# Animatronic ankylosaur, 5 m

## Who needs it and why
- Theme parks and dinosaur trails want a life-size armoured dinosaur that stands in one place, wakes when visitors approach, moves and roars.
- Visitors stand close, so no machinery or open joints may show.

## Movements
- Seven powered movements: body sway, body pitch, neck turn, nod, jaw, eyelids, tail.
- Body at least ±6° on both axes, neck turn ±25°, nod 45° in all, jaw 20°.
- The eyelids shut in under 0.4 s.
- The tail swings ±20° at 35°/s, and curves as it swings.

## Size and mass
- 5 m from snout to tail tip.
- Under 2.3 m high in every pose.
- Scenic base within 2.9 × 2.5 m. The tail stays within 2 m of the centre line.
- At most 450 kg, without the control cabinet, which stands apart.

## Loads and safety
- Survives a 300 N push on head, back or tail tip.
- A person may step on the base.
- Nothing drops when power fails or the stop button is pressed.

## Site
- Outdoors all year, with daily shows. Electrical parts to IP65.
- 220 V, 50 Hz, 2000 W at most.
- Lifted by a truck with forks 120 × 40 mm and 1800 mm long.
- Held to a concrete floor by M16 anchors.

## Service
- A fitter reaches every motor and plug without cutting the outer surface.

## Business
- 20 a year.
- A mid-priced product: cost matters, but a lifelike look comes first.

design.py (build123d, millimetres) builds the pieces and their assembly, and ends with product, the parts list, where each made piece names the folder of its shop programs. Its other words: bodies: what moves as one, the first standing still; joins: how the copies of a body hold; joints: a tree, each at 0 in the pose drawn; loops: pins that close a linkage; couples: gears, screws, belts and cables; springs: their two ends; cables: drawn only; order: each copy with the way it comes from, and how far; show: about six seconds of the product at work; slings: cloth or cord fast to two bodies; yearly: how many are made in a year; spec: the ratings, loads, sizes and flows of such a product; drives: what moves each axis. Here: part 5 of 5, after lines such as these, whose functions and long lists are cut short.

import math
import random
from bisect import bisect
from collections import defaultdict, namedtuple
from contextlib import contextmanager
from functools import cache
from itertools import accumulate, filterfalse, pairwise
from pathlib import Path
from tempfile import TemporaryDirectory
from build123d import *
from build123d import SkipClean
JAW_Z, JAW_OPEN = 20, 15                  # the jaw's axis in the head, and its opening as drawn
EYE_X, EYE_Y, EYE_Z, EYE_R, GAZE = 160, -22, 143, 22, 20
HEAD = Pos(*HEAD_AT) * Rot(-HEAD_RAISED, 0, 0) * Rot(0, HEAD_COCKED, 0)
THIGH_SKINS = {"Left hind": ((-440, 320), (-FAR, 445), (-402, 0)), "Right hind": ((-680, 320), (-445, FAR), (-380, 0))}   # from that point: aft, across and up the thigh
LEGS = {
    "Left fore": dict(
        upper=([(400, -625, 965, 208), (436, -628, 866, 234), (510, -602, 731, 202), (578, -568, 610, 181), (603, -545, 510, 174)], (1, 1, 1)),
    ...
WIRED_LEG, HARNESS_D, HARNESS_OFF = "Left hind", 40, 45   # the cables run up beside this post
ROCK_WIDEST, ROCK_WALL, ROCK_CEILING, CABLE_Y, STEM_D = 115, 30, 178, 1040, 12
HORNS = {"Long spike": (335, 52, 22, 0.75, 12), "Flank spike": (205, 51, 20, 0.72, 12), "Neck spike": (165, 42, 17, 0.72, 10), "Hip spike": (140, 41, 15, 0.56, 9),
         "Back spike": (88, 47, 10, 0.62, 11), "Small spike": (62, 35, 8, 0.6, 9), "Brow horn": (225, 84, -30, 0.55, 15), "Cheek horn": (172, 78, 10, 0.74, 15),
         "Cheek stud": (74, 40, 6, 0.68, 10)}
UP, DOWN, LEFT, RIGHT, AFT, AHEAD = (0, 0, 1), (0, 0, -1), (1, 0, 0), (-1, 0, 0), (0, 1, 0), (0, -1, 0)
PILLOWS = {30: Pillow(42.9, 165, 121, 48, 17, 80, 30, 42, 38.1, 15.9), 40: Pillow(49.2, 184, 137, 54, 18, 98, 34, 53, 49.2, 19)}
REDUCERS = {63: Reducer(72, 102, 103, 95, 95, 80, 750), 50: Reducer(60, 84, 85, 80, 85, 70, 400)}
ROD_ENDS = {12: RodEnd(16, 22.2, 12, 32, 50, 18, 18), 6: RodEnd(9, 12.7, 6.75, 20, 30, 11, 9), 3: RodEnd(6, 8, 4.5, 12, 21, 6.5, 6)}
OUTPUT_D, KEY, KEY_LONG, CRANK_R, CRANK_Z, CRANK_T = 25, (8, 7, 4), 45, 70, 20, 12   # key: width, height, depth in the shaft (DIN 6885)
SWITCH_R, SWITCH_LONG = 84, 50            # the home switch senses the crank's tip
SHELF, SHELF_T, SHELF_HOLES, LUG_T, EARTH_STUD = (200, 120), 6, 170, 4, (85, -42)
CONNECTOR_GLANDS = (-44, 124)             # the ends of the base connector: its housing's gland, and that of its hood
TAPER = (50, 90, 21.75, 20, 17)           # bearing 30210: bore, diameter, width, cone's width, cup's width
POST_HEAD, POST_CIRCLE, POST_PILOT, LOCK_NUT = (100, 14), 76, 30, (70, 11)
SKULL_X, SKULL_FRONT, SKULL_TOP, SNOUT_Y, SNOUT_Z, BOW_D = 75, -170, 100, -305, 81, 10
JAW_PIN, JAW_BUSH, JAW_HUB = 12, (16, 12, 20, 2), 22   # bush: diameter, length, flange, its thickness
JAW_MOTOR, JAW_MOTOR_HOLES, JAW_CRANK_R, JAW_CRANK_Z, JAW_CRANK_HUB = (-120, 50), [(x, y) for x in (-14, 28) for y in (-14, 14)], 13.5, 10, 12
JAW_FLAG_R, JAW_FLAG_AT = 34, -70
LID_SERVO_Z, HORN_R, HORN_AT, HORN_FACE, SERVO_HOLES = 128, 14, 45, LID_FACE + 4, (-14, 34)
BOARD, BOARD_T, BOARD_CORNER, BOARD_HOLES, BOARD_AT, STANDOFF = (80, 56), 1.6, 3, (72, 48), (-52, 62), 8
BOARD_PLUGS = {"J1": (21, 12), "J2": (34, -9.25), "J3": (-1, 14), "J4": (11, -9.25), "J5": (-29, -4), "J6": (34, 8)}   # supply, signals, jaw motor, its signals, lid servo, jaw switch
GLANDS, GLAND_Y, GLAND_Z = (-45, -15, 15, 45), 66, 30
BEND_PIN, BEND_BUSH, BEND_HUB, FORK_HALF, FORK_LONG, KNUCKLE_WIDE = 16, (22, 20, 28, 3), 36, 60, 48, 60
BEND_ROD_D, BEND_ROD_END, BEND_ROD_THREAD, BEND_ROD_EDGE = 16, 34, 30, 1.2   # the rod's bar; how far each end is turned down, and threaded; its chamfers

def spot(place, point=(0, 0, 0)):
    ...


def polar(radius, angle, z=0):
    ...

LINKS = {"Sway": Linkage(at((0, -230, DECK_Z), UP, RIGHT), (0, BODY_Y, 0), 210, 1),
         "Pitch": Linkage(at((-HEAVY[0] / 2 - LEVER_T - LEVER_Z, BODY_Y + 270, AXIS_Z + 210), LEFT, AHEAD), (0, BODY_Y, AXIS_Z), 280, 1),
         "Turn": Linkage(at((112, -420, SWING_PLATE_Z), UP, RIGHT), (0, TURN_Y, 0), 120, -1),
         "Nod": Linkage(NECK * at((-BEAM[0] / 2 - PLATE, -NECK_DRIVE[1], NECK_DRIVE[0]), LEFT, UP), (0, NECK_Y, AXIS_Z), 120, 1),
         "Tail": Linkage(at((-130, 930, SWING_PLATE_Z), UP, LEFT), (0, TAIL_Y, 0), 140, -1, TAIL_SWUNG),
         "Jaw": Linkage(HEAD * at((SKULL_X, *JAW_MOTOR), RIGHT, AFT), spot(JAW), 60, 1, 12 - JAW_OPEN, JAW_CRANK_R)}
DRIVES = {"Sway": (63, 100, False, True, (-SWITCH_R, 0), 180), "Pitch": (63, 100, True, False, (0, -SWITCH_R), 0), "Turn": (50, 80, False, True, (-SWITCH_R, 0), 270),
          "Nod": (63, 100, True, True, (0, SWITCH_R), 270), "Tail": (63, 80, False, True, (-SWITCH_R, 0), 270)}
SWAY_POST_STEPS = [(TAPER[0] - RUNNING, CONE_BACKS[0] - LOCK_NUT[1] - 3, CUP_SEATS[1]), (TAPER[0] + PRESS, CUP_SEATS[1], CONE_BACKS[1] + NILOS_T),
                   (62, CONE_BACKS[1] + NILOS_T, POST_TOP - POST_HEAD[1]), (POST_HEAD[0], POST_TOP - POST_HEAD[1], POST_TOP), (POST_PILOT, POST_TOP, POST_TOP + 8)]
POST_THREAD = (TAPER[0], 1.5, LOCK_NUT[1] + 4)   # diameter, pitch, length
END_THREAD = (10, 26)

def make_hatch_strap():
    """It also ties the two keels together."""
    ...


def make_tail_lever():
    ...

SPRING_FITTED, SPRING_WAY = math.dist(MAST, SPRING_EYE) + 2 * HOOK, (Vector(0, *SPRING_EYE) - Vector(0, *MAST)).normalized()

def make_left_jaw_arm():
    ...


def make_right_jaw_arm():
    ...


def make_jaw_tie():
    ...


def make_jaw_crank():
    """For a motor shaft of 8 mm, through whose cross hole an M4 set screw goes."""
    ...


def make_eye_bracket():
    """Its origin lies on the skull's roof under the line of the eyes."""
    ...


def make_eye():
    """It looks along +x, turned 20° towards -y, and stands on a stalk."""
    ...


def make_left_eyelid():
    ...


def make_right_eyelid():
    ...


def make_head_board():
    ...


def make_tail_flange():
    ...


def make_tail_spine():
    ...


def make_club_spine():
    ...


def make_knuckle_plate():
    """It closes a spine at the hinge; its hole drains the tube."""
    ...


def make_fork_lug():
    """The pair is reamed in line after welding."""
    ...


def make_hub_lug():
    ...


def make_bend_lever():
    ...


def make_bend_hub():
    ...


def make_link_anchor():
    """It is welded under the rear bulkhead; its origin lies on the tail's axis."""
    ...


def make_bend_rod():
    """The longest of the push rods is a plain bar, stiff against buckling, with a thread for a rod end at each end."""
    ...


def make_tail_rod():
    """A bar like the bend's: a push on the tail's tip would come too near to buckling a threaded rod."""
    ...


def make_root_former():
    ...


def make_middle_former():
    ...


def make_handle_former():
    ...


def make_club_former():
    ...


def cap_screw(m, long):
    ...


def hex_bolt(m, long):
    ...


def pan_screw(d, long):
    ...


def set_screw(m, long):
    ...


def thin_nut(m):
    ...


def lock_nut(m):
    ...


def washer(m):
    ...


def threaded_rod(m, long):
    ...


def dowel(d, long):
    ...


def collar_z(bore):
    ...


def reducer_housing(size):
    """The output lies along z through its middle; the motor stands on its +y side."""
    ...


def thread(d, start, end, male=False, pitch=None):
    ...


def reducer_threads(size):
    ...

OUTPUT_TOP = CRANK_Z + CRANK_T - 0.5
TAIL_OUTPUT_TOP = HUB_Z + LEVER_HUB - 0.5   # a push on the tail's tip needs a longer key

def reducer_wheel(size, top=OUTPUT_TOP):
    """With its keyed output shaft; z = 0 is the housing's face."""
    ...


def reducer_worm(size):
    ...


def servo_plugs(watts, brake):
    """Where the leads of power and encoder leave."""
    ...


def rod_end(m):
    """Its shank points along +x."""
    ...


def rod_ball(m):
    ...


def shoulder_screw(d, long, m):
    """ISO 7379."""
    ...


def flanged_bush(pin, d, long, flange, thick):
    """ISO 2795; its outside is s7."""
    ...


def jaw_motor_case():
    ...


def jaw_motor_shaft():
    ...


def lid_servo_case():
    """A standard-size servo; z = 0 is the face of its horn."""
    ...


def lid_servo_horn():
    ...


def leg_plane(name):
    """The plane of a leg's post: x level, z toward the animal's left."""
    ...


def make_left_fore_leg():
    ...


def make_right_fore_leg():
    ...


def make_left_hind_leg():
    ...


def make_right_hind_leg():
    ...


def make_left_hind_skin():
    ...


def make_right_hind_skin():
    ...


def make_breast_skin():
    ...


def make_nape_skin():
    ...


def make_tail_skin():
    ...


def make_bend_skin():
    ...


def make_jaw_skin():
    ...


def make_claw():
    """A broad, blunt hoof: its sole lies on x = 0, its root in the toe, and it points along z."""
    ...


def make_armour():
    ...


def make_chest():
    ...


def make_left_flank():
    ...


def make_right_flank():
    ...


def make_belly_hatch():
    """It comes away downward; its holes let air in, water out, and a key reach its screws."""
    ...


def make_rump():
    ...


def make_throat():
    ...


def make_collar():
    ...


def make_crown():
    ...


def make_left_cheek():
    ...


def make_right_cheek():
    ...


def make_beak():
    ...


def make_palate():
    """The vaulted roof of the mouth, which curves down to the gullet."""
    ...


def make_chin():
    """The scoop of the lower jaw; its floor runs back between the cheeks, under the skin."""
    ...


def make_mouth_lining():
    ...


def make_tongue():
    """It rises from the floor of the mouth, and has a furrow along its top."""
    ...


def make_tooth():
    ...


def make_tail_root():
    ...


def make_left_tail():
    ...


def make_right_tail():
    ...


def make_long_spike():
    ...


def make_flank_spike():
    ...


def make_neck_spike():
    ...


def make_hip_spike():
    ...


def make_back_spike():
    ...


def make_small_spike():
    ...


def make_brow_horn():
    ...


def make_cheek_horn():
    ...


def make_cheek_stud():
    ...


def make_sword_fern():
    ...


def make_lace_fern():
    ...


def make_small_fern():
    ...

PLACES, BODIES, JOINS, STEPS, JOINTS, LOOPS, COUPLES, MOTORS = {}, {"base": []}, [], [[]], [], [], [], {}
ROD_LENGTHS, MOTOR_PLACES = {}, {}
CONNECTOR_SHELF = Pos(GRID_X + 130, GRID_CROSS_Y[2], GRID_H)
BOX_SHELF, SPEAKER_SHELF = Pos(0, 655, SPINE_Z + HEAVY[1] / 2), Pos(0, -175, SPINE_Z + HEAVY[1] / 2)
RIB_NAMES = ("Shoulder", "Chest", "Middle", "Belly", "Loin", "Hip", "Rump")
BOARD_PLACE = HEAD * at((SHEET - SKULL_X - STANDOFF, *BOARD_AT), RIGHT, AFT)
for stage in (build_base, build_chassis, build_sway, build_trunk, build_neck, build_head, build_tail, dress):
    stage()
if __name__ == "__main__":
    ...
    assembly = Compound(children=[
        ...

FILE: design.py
        *[place * piece for piece in [make_left_jaw_arm()] for place in PLACES["Left jaw arm"]],  # Left jaw arm
        *[place * piece for piece in [make_right_jaw_arm()] for place in PLACES["Right jaw arm"]],  # Right jaw arm
        *[place * piece for piece in [make_jaw_tie()] for place in PLACES["Jaw tie"]],  # Jaw tie
        *[place * piece for piece in [flanged_bush(JAW_PIN, *JAW_BUSH)] for place in PLACES["Jaw bush"]],  # Jaw bush
        *[place * piece for piece in [shoulder_screw(JAW_PIN, 2 * SKULL_X, 10)] for place in PLACES["Jaw pin"]],  # Jaw pin
        *[place * piece for piece in [washer(10)] for place in PLACES["Washer M10"]],  # Washer M10
        *[place * piece for piece in [lock_nut(10)] for place in PLACES["Lock nut M10"]],  # Lock nut M10
        *[place * piece for piece in [jaw_motor_case()] for place in PLACES["Jaw motor"]],  # Jaw motor
        *[place * piece for piece in [jaw_motor_shaft()] for place in PLACES["Jaw motor shaft"]],  # Jaw motor shaft
        *[place * piece for piece in [cap_screw(4, 10)] for place in PLACES["Screw M4x10"]],  # Screw M4x10
        *[place * piece for piece in [make_jaw_crank()] for place in PLACES["Jaw crank"]],  # Jaw crank
        *[place * piece for piece in [set_screw(4, 20)] for place in PLACES["Set screw M4x20"]],  # Set screw M4x20
        *[place * piece for piece in [threaded_rod(*ROD_LENGTHS["Jaw"])] for place in PLACES["Jaw rod"]],  # Jaw rod
        *[place * piece for piece in [thin_nut(6)] for place in PLACES["Thin nut M6"]],  # Thin nut M6
        *[place * piece for piece in [rod_end(6)] for place in PLACES["Rod end M6"]],  # Rod end M6
        *[place * piece for piece in [rod_ball(6)] for place in PLACES["Rod ball M6"]],  # Rod ball M6
        *[place * piece for piece in [washer(6)] for place in PLACES["Washer M6"]],  # Washer M6
        *[place * piece for piece in [cap_screw(6, 20)] for place in PLACES["Screw M6x20"]],  # Screw M6x20
        *[place * piece for piece in [make_eye_bracket()] for place in PLACES["Eye bracket"]],  # Eye bracket
        *[place * piece for piece in [lid_servo_case()] for place in PLACES["Lid servo"]],  # Lid servo
        *[place * piece for piece in [lid_servo_horn()] for place in PLACES["Lid servo horn"]],  # Lid servo horn
        *[place * piece for piece in [pan_screw(2.9, 9.5)] for place in PLACES["Tapping screw"]],  # Tapping screw
        *[place * piece for piece in [make_eye()] for place in PLACES["Eye"]],  # Eye
        *[place * piece for piece in [make_left_eyelid()] for place in PLACES["Left eyelid"]],  # Left eyelid
        *[place * piece for piece in [dowel(3, 55)] for place in PLACES["Lid pin"]],  # Lid pin
        *[place * piece for piece in [make_right_eyelid()] for place in PLACES["Right eyelid"]],  # Right eyelid
        *[place * piece for piece in [washer(3)] for place in PLACES["Washer M3"]],  # Washer M3
        *[place * piece for piece in [cap_screw(3, 8)] for place in PLACES["Screw M3x8"]],  # Screw M3x8
        *[place * piece for piece in [threaded_rod(*ROD_LENGTHS["Left lid"])] for place in PLACES["Left lid rod"]],  # Left lid rod
        *[place * piece for piece in [thin_nut(3)] for place in PLACES["Thin nut M3"]],  # Thin nut M3
        *[place * piece for piece in [rod_end(3)] for place in PLACES["Rod end M3"]],  # Rod end M3
        *[place * piece for piece in [rod_ball(3)] for place in PLACES["Rod ball M3"]],  # Rod ball M3
        *[place * piece for piece in [cap_screw(3, 10)] for place in PLACES["Screw M3x10"]],  # Screw M3x10
        *[place * piece for piece in [pan_screw(2.9, 16)] for place in PLACES["Lid screw"]],  # Lid screw
        *[place * piece for piece in [threaded_rod(*ROD_LENGTHS["Right lid"])] for place in PLACES["Right lid rod"]],  # Right lid rod
        *[place * piece for piece in [make_head_board()] for place in PLACES["Head board"]],  # Head board
        *[place * piece for piece in [pan_screw(3, 6)] for place in PLACES["Screw M3x6"]],  # Screw M3x6
        *[place * piece for piece in [make_tail_flange()] for place in PLACES["Tail flange"]],  # Tail flange
        *[place * piece for piece in [make_tail_lever()] for place in PLACES["Tail lever"]],  # Tail lever
        *[place * piece for piece in [reducer_housing(DRIVES["Tail"][0])] for place in PLACES["Tail reducer"]],  # Tail reducer
        *[place * piece for piece in [reducer_wheel(DRIVES["Tail"][0], TAIL_OUTPUT_TOP)] for place in PLACES["Tail worm wheel"]],  # Tail worm wheel
        *[place * piece for piece in [reducer_worm(DRIVES["Tail"][0])] for place in PLACES["Tail worm"]],  # Tail worm
        *[place * piece for piece in [make_tail_rod()] for place in PLACES["Tail rod"]],  # Tail rod
        *[place * piece for piece in [make_tail_spine()] for place in PLACES["Tail spine"]],  # Tail spine
        *[place * piece for piece in [make_root_former()] for place in PLACES["Root former"]],  # Root former
        *[place * piece for piece in [make_knuckle_plate()] for place in PLACES["Knuckle plate"]],  # Knuckle plate
        *[place * piece for piece in [make_fork_lug()] for place in PLACES["Fork lug"]],  # Fork lug
        *[place * piece for piece in [make_tail_root()] for place in PLACES["Tail root"]],  # Tail root
        *[place * piece for piece in [make_bend_hub()] for place in PLACES["Bend hub"]],  # Bend hub
        *[place * piece for piece in [make_hub_lug()] for place in PLACES["Hub lug"]],  # Hub lug
        *[place * piece for piece in [make_bend_lever()] for place in PLACES["Bend lever"]],  # Bend lever
        *[place * piece for piece in [make_club_spine()] for place in PLACES["Club spine"]],  # Club spine
        *[place * piece for piece in [make_link_anchor()] for place in PLACES["Link anchor"]],  # Link anchor
        *[place * piece for piece in [flanged_bush(BEND_PIN, *BEND_BUSH)] for place in PLACES["Bend bush"]],  # Bend bush
        *[place * piece for piece in [shoulder_screw(BEND_PIN, 2 * FORK_HALF, 12)] for place in PLACES["Bend pin"]],  # Bend pin
        *[place * piece for piece in [washer(12)] for place in PLACES["Washer M12"]],  # Washer M12
        *[place * piece for piece in [make_bend_rod()] for place in PLACES["Bend rod"]],  # Bend rod
        *[place * piece for piece in [make_middle_former()] for place in PLACES["Middle former"]],  # Middle former
        *[place * piece for piece in [make_handle_former()] for place in PLACES["Handle former"]],  # Handle former
        *[place * piece for piece in [make_club_former()] for place in PLACES["Club former"]],  # Club former
        *[place * piece for piece in [hex_bolt(10, 30)] for place in PLACES["Bolt M10x30"]],  # Bolt M10x30
        *[place * piece for piece in [make_left_flank()] for place in PLACES["Left flank"]],  # Left flank
        *[place * piece for piece in [make_right_flank()] for place in PLACES["Right flank"]],  # Right flank
        *[place * piece for piece in [make_belly_hatch()] for place in PLACES["Belly hatch"]],  # Belly hatch
        *[place * piece for piece in [make_hatch_strap()] for place in PLACES["Hatch strap"]],  # Hatch strap
        *[place * piece for piece in [make_chest()] for place in PLACES["Chest"]],  # Chest
        *[place * piece for piece in [make_rump()] for place in PLACES["Rump"]],  # Rump
        *[place * piece for piece in [make_left_fore_leg()] for place in PLACES["Left fore leg"]],  # Left fore leg
        *[place * piece for piece in [make_claw()] for place in PLACES["Claw"]],  # Claw
        *[place * piece for piece in [make_right_fore_leg()] for place in PLACES["Right fore leg"]],  # Right fore leg
        *[place * piece for piece in [make_left_hind_leg()] for place in PLACES["Left hind leg"]],  # Left hind leg
        *[place * piece for piece in [make_right_hind_leg()] for place in PLACES["Right hind leg"]],  # Right hind leg
        *[place * piece for piece in [make_left_tail()] for place in PLACES["Left tail"]],  # Left tail
        *[place * piece for piece in [make_right_tail()] for place in PLACES["Right tail"]],  # Right tail
        *[place * piece for piece in [make_small_spike()] for place in PLACES["Small spike"]],  # Small spike
        *[place * piece for piece in [make_chin()] for place in PLACES["Chin"]],  # Chin
        *[place * piece for piece in [make_mouth_lining()] for place in PLACES["Mouth lining"]],  # Mouth lining
        *[place * piece for piece in [make_tongue()] for place in PLACES["Tongue"]],  # Tongue
        *[place * piece for piece in [make_tooth()] for place in PLACES["Tooth"]],  # Tooth
        *[place * piece for piece in [make_left_cheek()] for place in PLACES["Left cheek"]],  # Left cheek
        *[place * piece for piece in [make_right_cheek()] for place in PLACES["Right cheek"]],  # Right cheek
        *[place * piece for piece in [make_beak()] for place in PLACES["Beak"]],  # Beak
        *[place * piece for piece in [make_palate()] for place in PLACES["Palate"]],  # Palate
        *[place * piece for piece in [make_crown()] for place in PLACES["Crown"]],  # Crown
        *[place * piece for piece in [make_throat()] for place in PLACES["Throat"]],  # Throat
        *[place * piece for piece in [make_collar()] for place in PLACES["Collar"]],  # Collar
        *[place * piece for piece in [make_armour()] for place in PLACES["Armour"]],  # Armour
        *[place * piece for piece in [make_breast_skin()] for place in PLACES["Breast skin"]],  # Breast skin
        *[place * piece for piece in [make_nape_skin()] for place in PLACES["Nape skin"]],  # Nape skin
        *[place * piece for piece in [make_left_hind_skin()] for place in PLACES["Left hind skin"]],  # Left hind skin
        *[place * piece for piece in [make_right_hind_skin()] for place in PLACES["Right hind skin"]],  # Right hind skin
        *[place * piece for piece in [make_tail_skin()] for place in PLACES["Tail skin"]],  # Tail skin
        *[place * piece for piece in [make_bend_skin()] for place in PLACES["Bend skin"]],  # Bend skin
        *[place * piece for piece in [make_jaw_skin()] for place in PLACES["Jaw skin"]],  # Jaw skin
        *[place * piece for piece in [make_brow_horn()] for place in PLACES["Brow horn"]],  # Brow horn
        *[place * piece for piece in [make_cheek_horn()] for place in PLACES["Cheek horn"]],  # Cheek horn
        *[place * piece for piece in [make_cheek_stud()] for place in PLACES["Cheek stud"]],  # Cheek stud
        *[place * piece for piece in [make_neck_spike()] for place in PLACES["Neck spike"]],  # Neck spike
        *[place * piece for piece in [make_flank_spike()] for place in PLACES["Flank spike"]],  # Flank spike
        *[place * piece for piece in [make_long_spike()] for place in PLACES["Long spike"]],  # Long spike
        *[place * piece for piece in [make_back_spike()] for place in PLACES["Back spike"]],  # Back spike
        *[place * piece for piece in [make_hip_spike()] for place in PLACES["Hip spike"]],  # Hip spike
        *[place * piece for piece in [make_small_fern()] for place in PLACES["Small fern"]],  # Small fern
        *[place * piece for piece in [make_lace_fern()] for place in PLACES["Lace fern"]],  # Lace fern
        *[place * piece for piece in [make_sword_fern()] for place in PLACES["Sword fern"]],  # Sword fern
    ])

# ================================================================ the product
STEEL, FOAM = {"material": "mild steel S235", "finish": "#3d4246 paint"}, {"material": "foam"}
HIDE, PLATES, BONE, RED = "#8f4a2e", "#654639", "#b9a698", "#c8434f"
FOAM_COLOURS = {**dict.fromkeys(["Rock", "Rock lid", "Anchor plug"], "#6b6a24"), "Armour": PLATES, "Collar": PLATES, "Crown": PLATES, "Claw": "#77696b", "Palate": RED, "Mouth lining": RED, "Tongue": RED,
                **dict.fromkeys([f"{name} leg" for name in LEGS], HIDE),
                **dict.fromkeys(["Throat", "Chest", "Rump", "Left flank", "Right flank", "Belly hatch", "Tail root", "Left tail", "Right tail", "Left cheek", "Right cheek"], HIDE),
                **dict.fromkeys(["Beak", "Chin", *HORNS], BONE), **dict.fromkeys(["Back spike", "Small spike"], "#86634f")}
SKINS = {"Breast skin": (HIDE, "trunk", "neck", "base"), "Nape skin": (PLATES, "trunk", "neck"), "Jaw skin": (HIDE, "neck", "jaw"), "Tail skin": (HIDE, "trunk", "tail"), "Bend skin": (HIDE, "tail", "club"),
         **{f"{name} skin": (HIDE, "trunk", "base") for name in THIGH_SKINS}}   # its colour, and the bodies that each is fast to
OTHER_MADE = {"Tooth": ("resin", "#efe6d2 plastic"), "Eye": ("resin", "#c98a22 plastic"), "Left eyelid": ("PA12", f"{HIDE} paint"), "Right eyelid": ("PA12", f"{HIDE} paint"),
              "Eye bracket": ("PA12", "white plastic"), "Head board": ("FR4", "green plastic"), "Balance spring": ("spring steel", "zinc steel"),
              **{name: ("fabric", f"{colour} plastic") for name, (colour, *_) in SKINS.items()},
              **dict.fromkeys(["Sway housing", "Sway post"], ("steel C45", "blackened steel")),
              **dict.fromkeys(["Jaw crank", "Bend rod", "Tail rod", "Hatch strap"], ("mild steel S235", "zinc steel")), "Swing shaft": ("steel C45", STEEL["finish"]),
              # What carries a push of 300 N on club, beak or back:
              **dict.fromkeys(["Chassis rail", *(f"{name} post" for name in LEGS), "Deck", "Yoke plate", "Pitch drive plate", "Spine", "Bulkhead", *(f"{name} {part}" for name in RIB_NAMES for part in ("bar", "rib")), "Keel", "Crank hub", "Lever hub", "Swing web", "Neck face plate",
                               "Rear hoop", "Front hoop", "Skull former", "Snout bow", "Tail flange", "Tail spine", "Club spine", "Knuckle plate", "Fork lug", "Hub lug", "Bend lever"], ("structural steel S355", STEEL["finish"]))}
# Screws in tapped steel are of grade 8.8 or better, the push rods' M12x35 of 12.9, and go in with thread-locking fluid, which is not listed among the joins
BOUGHT = {f"Screw M{m}x{long}": {"bought": f"ISO4762 M{m}x{long}"} for m, long in ((12, 35), (12, 30), (10, 20), (8, 20), (8, 12), (6, 20), (6, 16), (5, 16), (5, 10), (5, 8), (4, 10), (3, 10), (3, 8))}
BOUGHT |= {f"Bolt M{m}x{long}": {"bought": f"ISO4017 M{m}x{long}"} for m, long in ((12, 55), (12, 50), (10, 30))}
BOUGHT |= {f"{name} M{m}": {"bought": f"{standard} M{m}"} for name, standard, sizes in (("Washer", "ISO7089", (3, 5, 6, 10, 12)), ("Thin nut", "ISO4035", (3, 6, 12)), ("Lock nut", "ISO7040", (10, 12))) for m in sizes}
BOUGHT |= {f"{name} rod": {"bought": f"ROD M{m}x{long}"} for name, (m, long) in ROD_LENGTHS.items() if name not in ("Bend", "Tail")}
BOUGHT |= {name: {"bought": standard} for name, standard in (("Screw M3x6", "ISO7045 M3x6"), ("Set screw M6x6", "ISO4026 M6x6"), ("Set screw M4x20", "ISO4026 M4x20"), ("Switch nut", "ISO4035 M12x1"),
                                                             ("Tapping screw", "TAPPING 2.9x9.5"), ("Lid screw", "TAPPING 2.9x16"), ("Standoff", "STANDOFF M3x8"), ("Lid pin", "ISO2338 3x55"))}


def catalogue(title, *parts):
    """A bought unit; each part: name, material, finish, grams, and its threads."""
    for name, material, finish, grams, *threads in parts:
        BOUGHT[name] = {"bought": title, "material": material, "finish": finish, "grams": grams} | ({"threads": threads} if threads else {})


for drive, (size, ratio, *_) in DRIVES.items():
    grams = {63: (3500, 2500, 500), 50: (2000, 1500, 400)}[size]
    length, top = ("long", TAIL_OUTPUT_TOP) if drive == "Tail" else ("short", OUTPUT_TOP)
    catalogue(f"worm reducer NMRV0{size} {ratio}:1 with {length} keyed 25 mm output shaft and servo flange",
              (f"{drive} reducer", "aluminium A380", "#3f6fa8 paint", grams[0], *reducer_threads(size)),
              (f"{drive} worm wheel", "steel C45", "steel", grams[1], thread(10, (0, 0, top), (0, 0, top - END_THREAD[1]))), (f"{drive} worm", "steel C45", "steel", grams[2]))
for watts, brake, torque, grams in ((750, False, 2.39, 2100), (750, True, 2.39, 2800), (400, False, 1.27, 1000)):
    kind = f"Servo {watts} W" + " with brake" * brake
    catalogue(f"AC servo motor 220 V {watts} W {torque} N m 3000 rpm IP65 with 17-bit absolute encoder, thermal protector" + " and 24 V holding brake" * brake,
              (kind, "aluminium A380", "black paint", grams), (f"{kind} rotor", "steel C45", "steel", watts))
for bore, title, grams in ((30, "UCP206", (1070, 200)), (40, "UCP208", (1620, 365))):
    catalogue(f"pillow block bearing {title}, sealed", (f"Pillow block {bore}", "cast iron", "#2f6b4f paint", grams[0]),
              (f"Insert {bore}", "bearing steel 100Cr6", "steel", grams[1], thread(6, (0, PILLOWS[bore].insert / 2, collar_z(bore)), (0, bore / 2, collar_z(bore)))))
for m, grams in ((12, (90, 25)), (6, (22, 5)), (3, (5, 1))):
    end = ROD_ENDS[m]
    catalogue(f"rod end bearing M{m}, female, DIN ISO 12240-4 K", (f"Rod end M{m}", "steel C45", "zinc steel", grams[0], thread(m, (end.long, 0, 0), (end.long - end.screwed - m / 3, 0, 0))),
              (f"Rod ball M{m}", "bearing steel 100Cr6", "steel", grams[1]))
catalogue("tapered roller bearing 30210", ("Taper cup", "bearing steel 100Cr6", "steel", 180), ("Taper cone", "bearing steel 100Cr6", "steel", 360))
catalogue("self-locking shaft nut KM10, M50 x 1.5", ("Lock nut KM10", "steel C45", "steel", 140, thread(50, (0, 0, 0), (0, 0, LOCK_NUT[1]), pitch=1.5)))
catalogue("washer DIN 9021 M10", ("End washer", "mild steel S235", "zinc steel", 12))
catalogue("heavy washer DIN 7349 M12", ("Thick washer", "mild steel S235", "zinc steel", 27))
catalogue("ring terminal M5, 2.5 mm2", ("Earth lug", "copper", "tin", 2))
catalogue("parallel key DIN 6885 AB 8 x 7 x 45", ("Key", "steel C45", "steel", 19))
catalogue("rod end spacer M12, 18 x 4", ("Rod spacer", "steel C45", "zinc steel", 4))
catalogue("Nilos sealing ring 30210 AV", ("Nilos ring", "steel DC01", "zinc steel", 10))
catalogue("cable grommet for a 30 mm hole in 3 mm sheet", ("Grommet", "rubber EPDM", "black rubber", 5))
catalogue("shoulder screw ISO 7379 12 x 150, M10", ("Jaw pin", "alloy steel 42CrMo4", "blackened steel", 160, thread(10, (0, 0, -2 * SKULL_X), (0, 0, -2 * SKULL_X - 16), True)))
catalogue("shoulder screw ISO 7379 16 x 120, M12", ("Bend pin", "alloy steel 42CrMo4", "blackened steel", 240, thread(12, (0, 0, -2 * FORK_HALF), (0, 0, -2 * FORK_HALF - 18), True)))
catalogue("flanged sintered bronze bush 16 x 22 x 23", ("Bend bush", "sintered bronze", "bronze", 33))
catalogue("flanged sintered bronze bush 12 x 16 x 14", ("Jaw bush", "sintered bronze", "bronze", 10))
catalogue("inductive proximity switch M12, 24 V PNP, 4 mm, IP67", ("Home switch", "brass C360", "nickel", 30, thread(12, (0, 0, 0), (0, 0, -42), True, 1)))
catalogue("brushless worm gear motor 24 V 60 W, 60:1, 5 N m, IP65, with driver, Hall sensors and cross-drilled shaft",
          ("Jaw motor", "zinc", "zinc steel", 420, *(thread(4, (x, y, 0), (x, y, -9)) for x, y in JAW_MOTOR_HOLES)), ("Jaw motor shaft", "steel C45", "steel", 40))
catalogue("waterproof geared servo 5 V 5 W, 0.6 N m, standard size, with tapped horn", ("Lid servo", "ABS", "black plastic", 52),
          ("Lid servo horn", "aluminium 6061-T6", "red anodised", 6, *(thread(3, (x, 0, 0), (x, 0, -4)) for x in (-HORN_R, HORN_R))))
catalogue("heavy-duty modular connector, size 24B, angled housing and top-entry hood with multi-hole glands, IP65", ("Base connector", "aluminium A380", "grey paint", 950))
catalogue("junction box IP65 with terminals and glands", ("Junction box", "PC", "light grey plastic", 450))
catalogue("outdoor loudspeaker 8 ohm 40 W", ("Speaker", "ABS", "black plastic", 1500))
for kind, grams in (("Sword fern", 90), ("Lace fern", 90), ("Small fern", 40)):
    catalogue(f"artificial {kind.lower()}", (kind, "PVC", "#5aa032 plastic", grams))
    BOUGHT[kind]["flexible"] = True   # its fronds are 1 mm thin


def made(name):
    if name in FOAM_COLOURS:
        return FOAM | {"finish": f"{FOAM_COLOURS[name]} plastic"}
    return dict(zip(("material", "finish"), OTHER_MADE[name])) if name in OTHER_MADE else STEEL


PIECES = {name: BOUGHT.get(name) or {"folder": name.lower().replace(" ", "_")} | made(name) for name in PLACES}
PIECES["Eye"]["inside"] = "black paint"
PIECES["Sway post"]["threads"] = [thread(TAPER[0], (0, 0, SWAY_POST_STEPS[0][1]), (0, 0, SWAY_POST_STEPS[0][1] + POST_THREAD[2]), True, POST_THREAD[1])]
for name in ("Bend", "Tail"):
    PIECES[f"{name} rod"]["threads"] = [thread(m, (0, 0, end), (0, 0, end + inward * BEND_ROD_THREAD), True) for m, long in [ROD_LENGTHS[name]] for end, inward in ((-long, 1), (0, -1))]


def abreast(points, across, up):
    """The corners of a bundle, shifted to one cable's place in it."""
    ahead = [(b - a).normalized() for a, b in zip(points, points[1:])]
    shift = Plane((0, 0, 0), x_dir=ahead[0].cross(Vector(0.01, 0, 1)), z_dir=ahead[0]).from_local_coords((across, up))
    for point, before, after in zip(points, ahead[:1] + ahead, ahead + ahead[-1:]):
        shift -= before * shift.dot(before + after) / before.dot(before + after)
        yield point + shift
        shift -= after * shift.dot(after)


def on(body, *points, frame=Pos()):
    """Corners at which a body carries a cable; those of no body only shape a loop of slack."""
    return [(body, spot(frame, tuple(point))) for point in points]


def cable(d, bundle, seat=(0, 0), branch=(), finish="black rubber"):
    """A cable that runs in its seat along a bundle, and on by a branch of its own."""
    bodies = [body for body, _ in (*bundle, *branch)]
    points = [*abreast([p for _, p in bundle], *seat), *(p for _, p in branch)]
    through = [(bodies[0], points[0], points[1] - points[0])]
    for body, a, b, c in zip(bodies[1:], points, points[1:], points[2:]):
        reach = min(8 * d, *((0.9 if p in (points[0], points[-1]) else 0.48) * (p - b).length for p in (a, c)))
        through += [(body, b + (a - b).normalized() * reach, b - a), (body, b + (c - b).normalized() * reach, c - b)] if body else []
    through.append((bodies[-1], points[-1], points[-1] - points[-2]))
    return {"d": d, "finish": finish, "through": [[body, [round(v, 1) for v in p], [round(v, 3) for v in along.normalized()]] for body, p, along in through]}


def into(body, place, point, side, straight=60):
    """The last length of a cable, to a plug that faces this side."""
    return on(body, Vector(point) + Vector(side) * straight, point, frame=place)


def gland(k, side, straight=90):
    """The first length of a cable from the junction box."""
    return into("trunk", BOX_SHELF * Pos(0, 0, SHELF_T), (GLANDS[k], side * GLAND_Y, GLAND_Z), (0, side, 0), straight)[::-1]

def drive_cables(name, body, bundle, to_switch, seat=(0, 0)):
    """Power with brake and encoder of a main axis, each in its seat round the control cable, and the home switch's lead."""
    size, _, brake, _, switch, _ = DRIVES[name]
    power, encoder = (into(body, MOTOR_PLACES[name], plug, AHEAD) for plug in servo_plugs(REDUCERS[size].watts, brake))
    home, angle = into(body, LINKS[name].frame, (*switch, CRANK_Z - 2 - SWITCH_LONG), DOWN, 35), 72 * list(DRIVES).index(name)
    return [cable(8, bundle, tuple(polar(10, angle))[:2], power, "#e8731a rubber"), cable(6, bundle, tuple(polar(12, angle + 36))[:2], encoder, "grey rubber"), cable(4, to_switch, seat, home)]


def earth_wire(body, shelf, terminal):
    """From the earth terminal of connector or junction box to the stud on its shelf."""
    x, y = EARTH_STUD
    return cable(4, on(body, terminal, (terminal[0], y - 55, terminal[2]), (x, y - 55, SHELF_T + 3), (x, y - 19, SHELF_T + 3), frame=shelf), finish="green-yellow plastic")


def board_plug(name, straight=40):
    return into("neck", BOARD_PLACE, (*BOARD_PLUGS[name], BOARD_T + 12), UP, straight)


FLOOR_RUN = (into("base", CONNECTOR_SHELF, (0, CONNECTOR_GLANDS[1], SHELF_T + GLAND_Z), AFT, 135)[::-1]
             + on("base", (1010, 1140, 24), (1140, CABLE_Y + 8, 24), (1300, CABLE_Y - 8, 24), (1428, 690, 24), (1328, 362, 24), (1500, 295, 21)))
UP_THE_LEG = (into("base", CONNECTOR_SHELF, (0, CONNECTOR_GLANDS[0], SHELF_T + GLAND_Z), AHEAD, 130)[::-1] + on("base", (1080, 716, 157), (1080, 884, 157))
              + on("base", *(Vector(p) + leg_plane(WIRED_LEG).z_dir * HARNESS_OFF for p in LEGS[WIRED_LEG]["parting"][:2]), (452, 776, 990), (200, 770, 1020)))
TO_TRUNK = UP_THE_LEG + on("base", (200, 480, 1012)) + on(None, (220, 330, 1015), (200, 330, 1190)) + on("trunk", (160, 500, 1190))
TO_BOX = TO_TRUNK + on("trunk", (70, 700, 1170), (70, 900, 1170))
TO_SWAY = UP_THE_LEG + on("base", (70, 740, 1012), (70, 560, 850), (60, 60, 830))
YOKE_LOOP = on(None, (-400, 500, 1260)) + on("yoke", (-290, 420, 1394))
TO_PITCH = UP_THE_LEG + on("base", (-200, 700, 1005), (-330, 600, 1010)) + on(None, (-400, 450, 1040)) + on("yoke", (-290, 420, 1150))
FORWARD = TO_TRUNK + on("trunk", (150, 640, 1190), (150, 640, 1300), (110, 380, 1266), (110, 60, 1266))
TO_TURN = FORWARD + on("trunk", (170, -90, 1266), (190, -170, 1170))
# Across the two axes of the neck a deep loop hangs free on each side, and swings round as the neck's yoke does
NECK_LOOP = on("trunk", (-150, -70, 1266), (-150, -560, 1266), (-170, -650, 1266)) + on("neck yoke", (-290, -760, 1070)) + on("neck", (-160, -880, 1180))
TO_TAIL = TO_TRUNK + on("trunk", (70, 620, 1120), (-170, 620, 1120), (-260, 640, 1170))
ALONG_BACK = gland(2, -1) + on("trunk", (70, 380, 1290), (130, -60, 1290))
TO_HEAD = (ALONG_BACK + on("trunk", (250, -250, 1260), (250, -480, 1260), (150, -630, 1190)) + on("neck yoke", (330, -820, 1100)) + on("neck", (150, -900, 1130), (70, -1080, 1150))
           + on("neck", (0, 140, -42), (0, 30, -38), (-20, 42, 50), (-130, 42, 55), frame=HEAD))
ACROSS_SKULL = on("neck", (98, 46, 56), (-126, 42, 61), frame=HEAD)
JAW_LEAD = on("neck", (93, JAW_MOTOR[0] + 98, 48), frame=HEAD) + ACROSS_SKULL
JAW_HOME_LEAD = into("neck", LINKS["Jaw"].frame, (0, -JAW_FLAG_R, JAW_CRANK_Z - 1 - SWITCH_LONG), DOWN, 16)[::-1] + on("neck", (132, 42, 54), (-126, 42, 54), frame=HEAD)

# Supply rails, all from the cabinet (220 V 50 Hz, 16 A, 30 mA residual-current breaker; base and trunk are bonded to earth at their studs):
#   220 V, 10 A behind the drive contactor: five servo drives, 4 x 750 W (4 A, 12 A peak) and 400 W (2.6 A, 8 A peak)
#   24 V, 6.5 A from a 150 W supply, with a fuse for each branch: the two brakes (0.5 A each; 2 A), home switches (10 mA each; 0.5 A),
#     head board (4 A peak, behind the contactor; 6.3 A)
#   5 V, 2 A from the head board's converter: lid servo (1 A peak), Hall signals of the jaw motor
# Through the floor conduit to the base connector, and from there up the left hind leg:
#   each main motor has a shielded power lead (4 x 0.75 mm2, and 2 x 0.5 mm2 for a brake) and an encoder lead (3 shielded pairs), unbroken from there to its plugs:
#     sway: drive 1;  pitch: drive 2 and its brake output;  neck turn: drive 3;  neck pitch: drive 4 and its brake output;  tail: drive 5
#   the sway's home switch (3 x 0.34 mm2): the home input of drive 1
#   a control cable (18 x 0.75 mm2; 24 V, sound and earth only) to 18 terminals in the junction box, and from there, each through a gland of its own:
#     four home switches (3 x 0.34 mm2): the home inputs of drives 2 to 5
#     loudspeaker (2 x 1 mm2): the cabinet's 40 W amplifier
#     head board (2 x 1 and 6 x 0.25 mm2, two cables side by side): J1 24 V; J2 the PLC's 24 V lines: the jaw's speed, direction, pulses and home, and the lids' PWM
#       jaw motor with its own driver: J3 24 V through a 5 A fuse, J4 signals at 5 V;  lid servo: J5;  the jaw's home switch: J6
# The encoders are absolute; each home switch checks its axis whenever the crank passes over it. Each motor's lead carries its own earth.
# After power-up or a stop the jaw's crank turns on to its switch, and the PLC counts pulses from there.
# Ties hold the cables to the frame at their corners, and are not drawn
# The latching stop button on the cabinet opens the contactor and the brakes' outputs; the infrared probe goes to a PLC input there.
# No fans: air comes in through the belly's hatch and leaves by the mouth.
CONDUIT = cable(42, FLOOR_RUN)   # 36 in the bore
CABLES = [CONDUIT, {"d": 46, "finish": "white plastic", "through": CONDUIT["through"][7:12]},
          earth_wire("base", CONNECTOR_SHELF, (45, -28, 45)), earth_wire("trunk", BOX_SHELF, (62, -50, 59)),
          cable(12, TO_BOX, branch=gland(3, 1, 180)[::-1]),
          *drive_cables("Sway", "base", TO_SWAY, TO_SWAY + on("base", (84, -150, 860)), (16, 0)),
          *drive_cables("Pitch", "yoke", TO_PITCH, gland(0, 1, 35) + on("trunk", (-130, 750, 1266), (-240, 530, 1262)) + YOKE_LOOP),
          *drive_cables("Turn", "trunk", TO_TURN, gland(3, -1) + on("trunk", (190, 380, 1252), (215, -90, 1252), (215, -330, 1120))),
          *drive_cables("Nod", "neck", FORWARD + NECK_LOOP, gland(0, -1, 40) + on("trunk", (50, 480, 1252), (50, 60, 1252)) + NECK_LOOP + on("neck", (-165, -900, 1050), (-165, -1000, 960))),
          *drive_cables("Tail", "trunk", TO_TAIL, gland(1, 1) + on("trunk", (-260, 850, 1262), (-270, 860, 1140))),
          cable(5, gland(1, -1) + on("trunk", (66, 400, 1252), (66, -30, 1252)), branch=into("trunk", SPEAKER_SHELF, (0, 50, 60), AFT)),
          cable(6, TO_HEAD, (-3, -2), board_plug("J1")), cable(5, TO_HEAD, (3, -2), board_plug("J2")), cable(4, JAW_HOME_LEAD, branch=board_plug("J6", 36)),
          cable(5, JAW_LEAD, (-3, 0), board_plug("J3", 36)), cable(4, JAW_LEAD, (3, 0), board_plug("J4", 36)),
          cable(3, on("neck", (10, EYE_Y + HORN_FACE - 46, LID_SERVO_Z), (10, -75, LID_SERVO_Z), (-115, -75, 115), frame=HEAD), branch=board_plug("J5", 25))]

product = {
    "name": "Animatronic ankylosaur, 5 m", "yearly": 20, "pieces": PIECES, "bodies": BODIES, "joins": JOINS,
    "joints": JOINTS, "loops": LOOPS, "couples": COUPLES, "order": STEPS[0],
    # Torque at the joint: motor x ratio x the worm's efficiency of one half x lever over crank.
    # The skins pull 0.15 N a mm of width at half their length again: at the ends of the ranges about 120 N m of sway and of pitch, 45 of each neck axis and 35 of the tail.
    "drives": [{"joint": joint, "by": MOTORS[name], "rated": rated, "peak": peak, "speed": speed, "brake": name in ("Pitch", "Nod")} for joint, name, rated, peak, speed in (
        ("body sway", "Sway", 350, 520, 10), ("body pitch", "Pitch", 470, 700, 10), ("neck turn", "Turn", 87, 130, 30), ("neck pitch", "Nod", 200, 300, 25),
        ("jaw", "Jaw", 12, 18, 60), ("eyelids", "Eyelids", 0.3, 0.6, 250), ("tail swing", "Tail", 190, 290, 40))],
    "springs": [{"copy": f"Balance spring-{k}", "from": ["neck yoke", list(spot(place))], "to": ["neck", list(spot(place, (0, 0, SPRING_FITTED)))]}
                for k, place in enumerate(PLACES["Balance spring"], 1)],
    "slings": [[f"{name}-1", own, other] for name, (_, own, *others) in SKINS.items() for other in others],
    "cables": CABLES,
    "show": [{"move": {"neck turn": 18, "body sway": 6, "tail swing": -16, "jaw": -JAW_OPEN}, "seconds": 1.2},
             {"move": {"eyelids": 70}, "seconds": 0.3}, {"move": {"eyelids": 0}, "seconds": 0.3},
             {"move": {"neck turn": 0, "body sway": 0, "neck pitch": 14, "body pitch": -6, "tail swing": 5, "jaw": 0}, "seconds": 1.2},
             {"move": {"neck turn": -18, "body sway": -6, "neck pitch": 0, "body pitch": 0, "tail swing": -32, "jaw": -12}, "seconds": 1.4},
             {"move": {"neck turn": 0, "body sway": 0, "neck pitch": -20, "body pitch": 6, "tail swing": -16, "jaw": 0}, "seconds": 1.1},
             {"move": {"neck pitch": 0, "body pitch": 0, "tail swing": 0}, "seconds": 1}],
    "spec": {"grams": 350000, "volts": 220, "watts": 2000}}
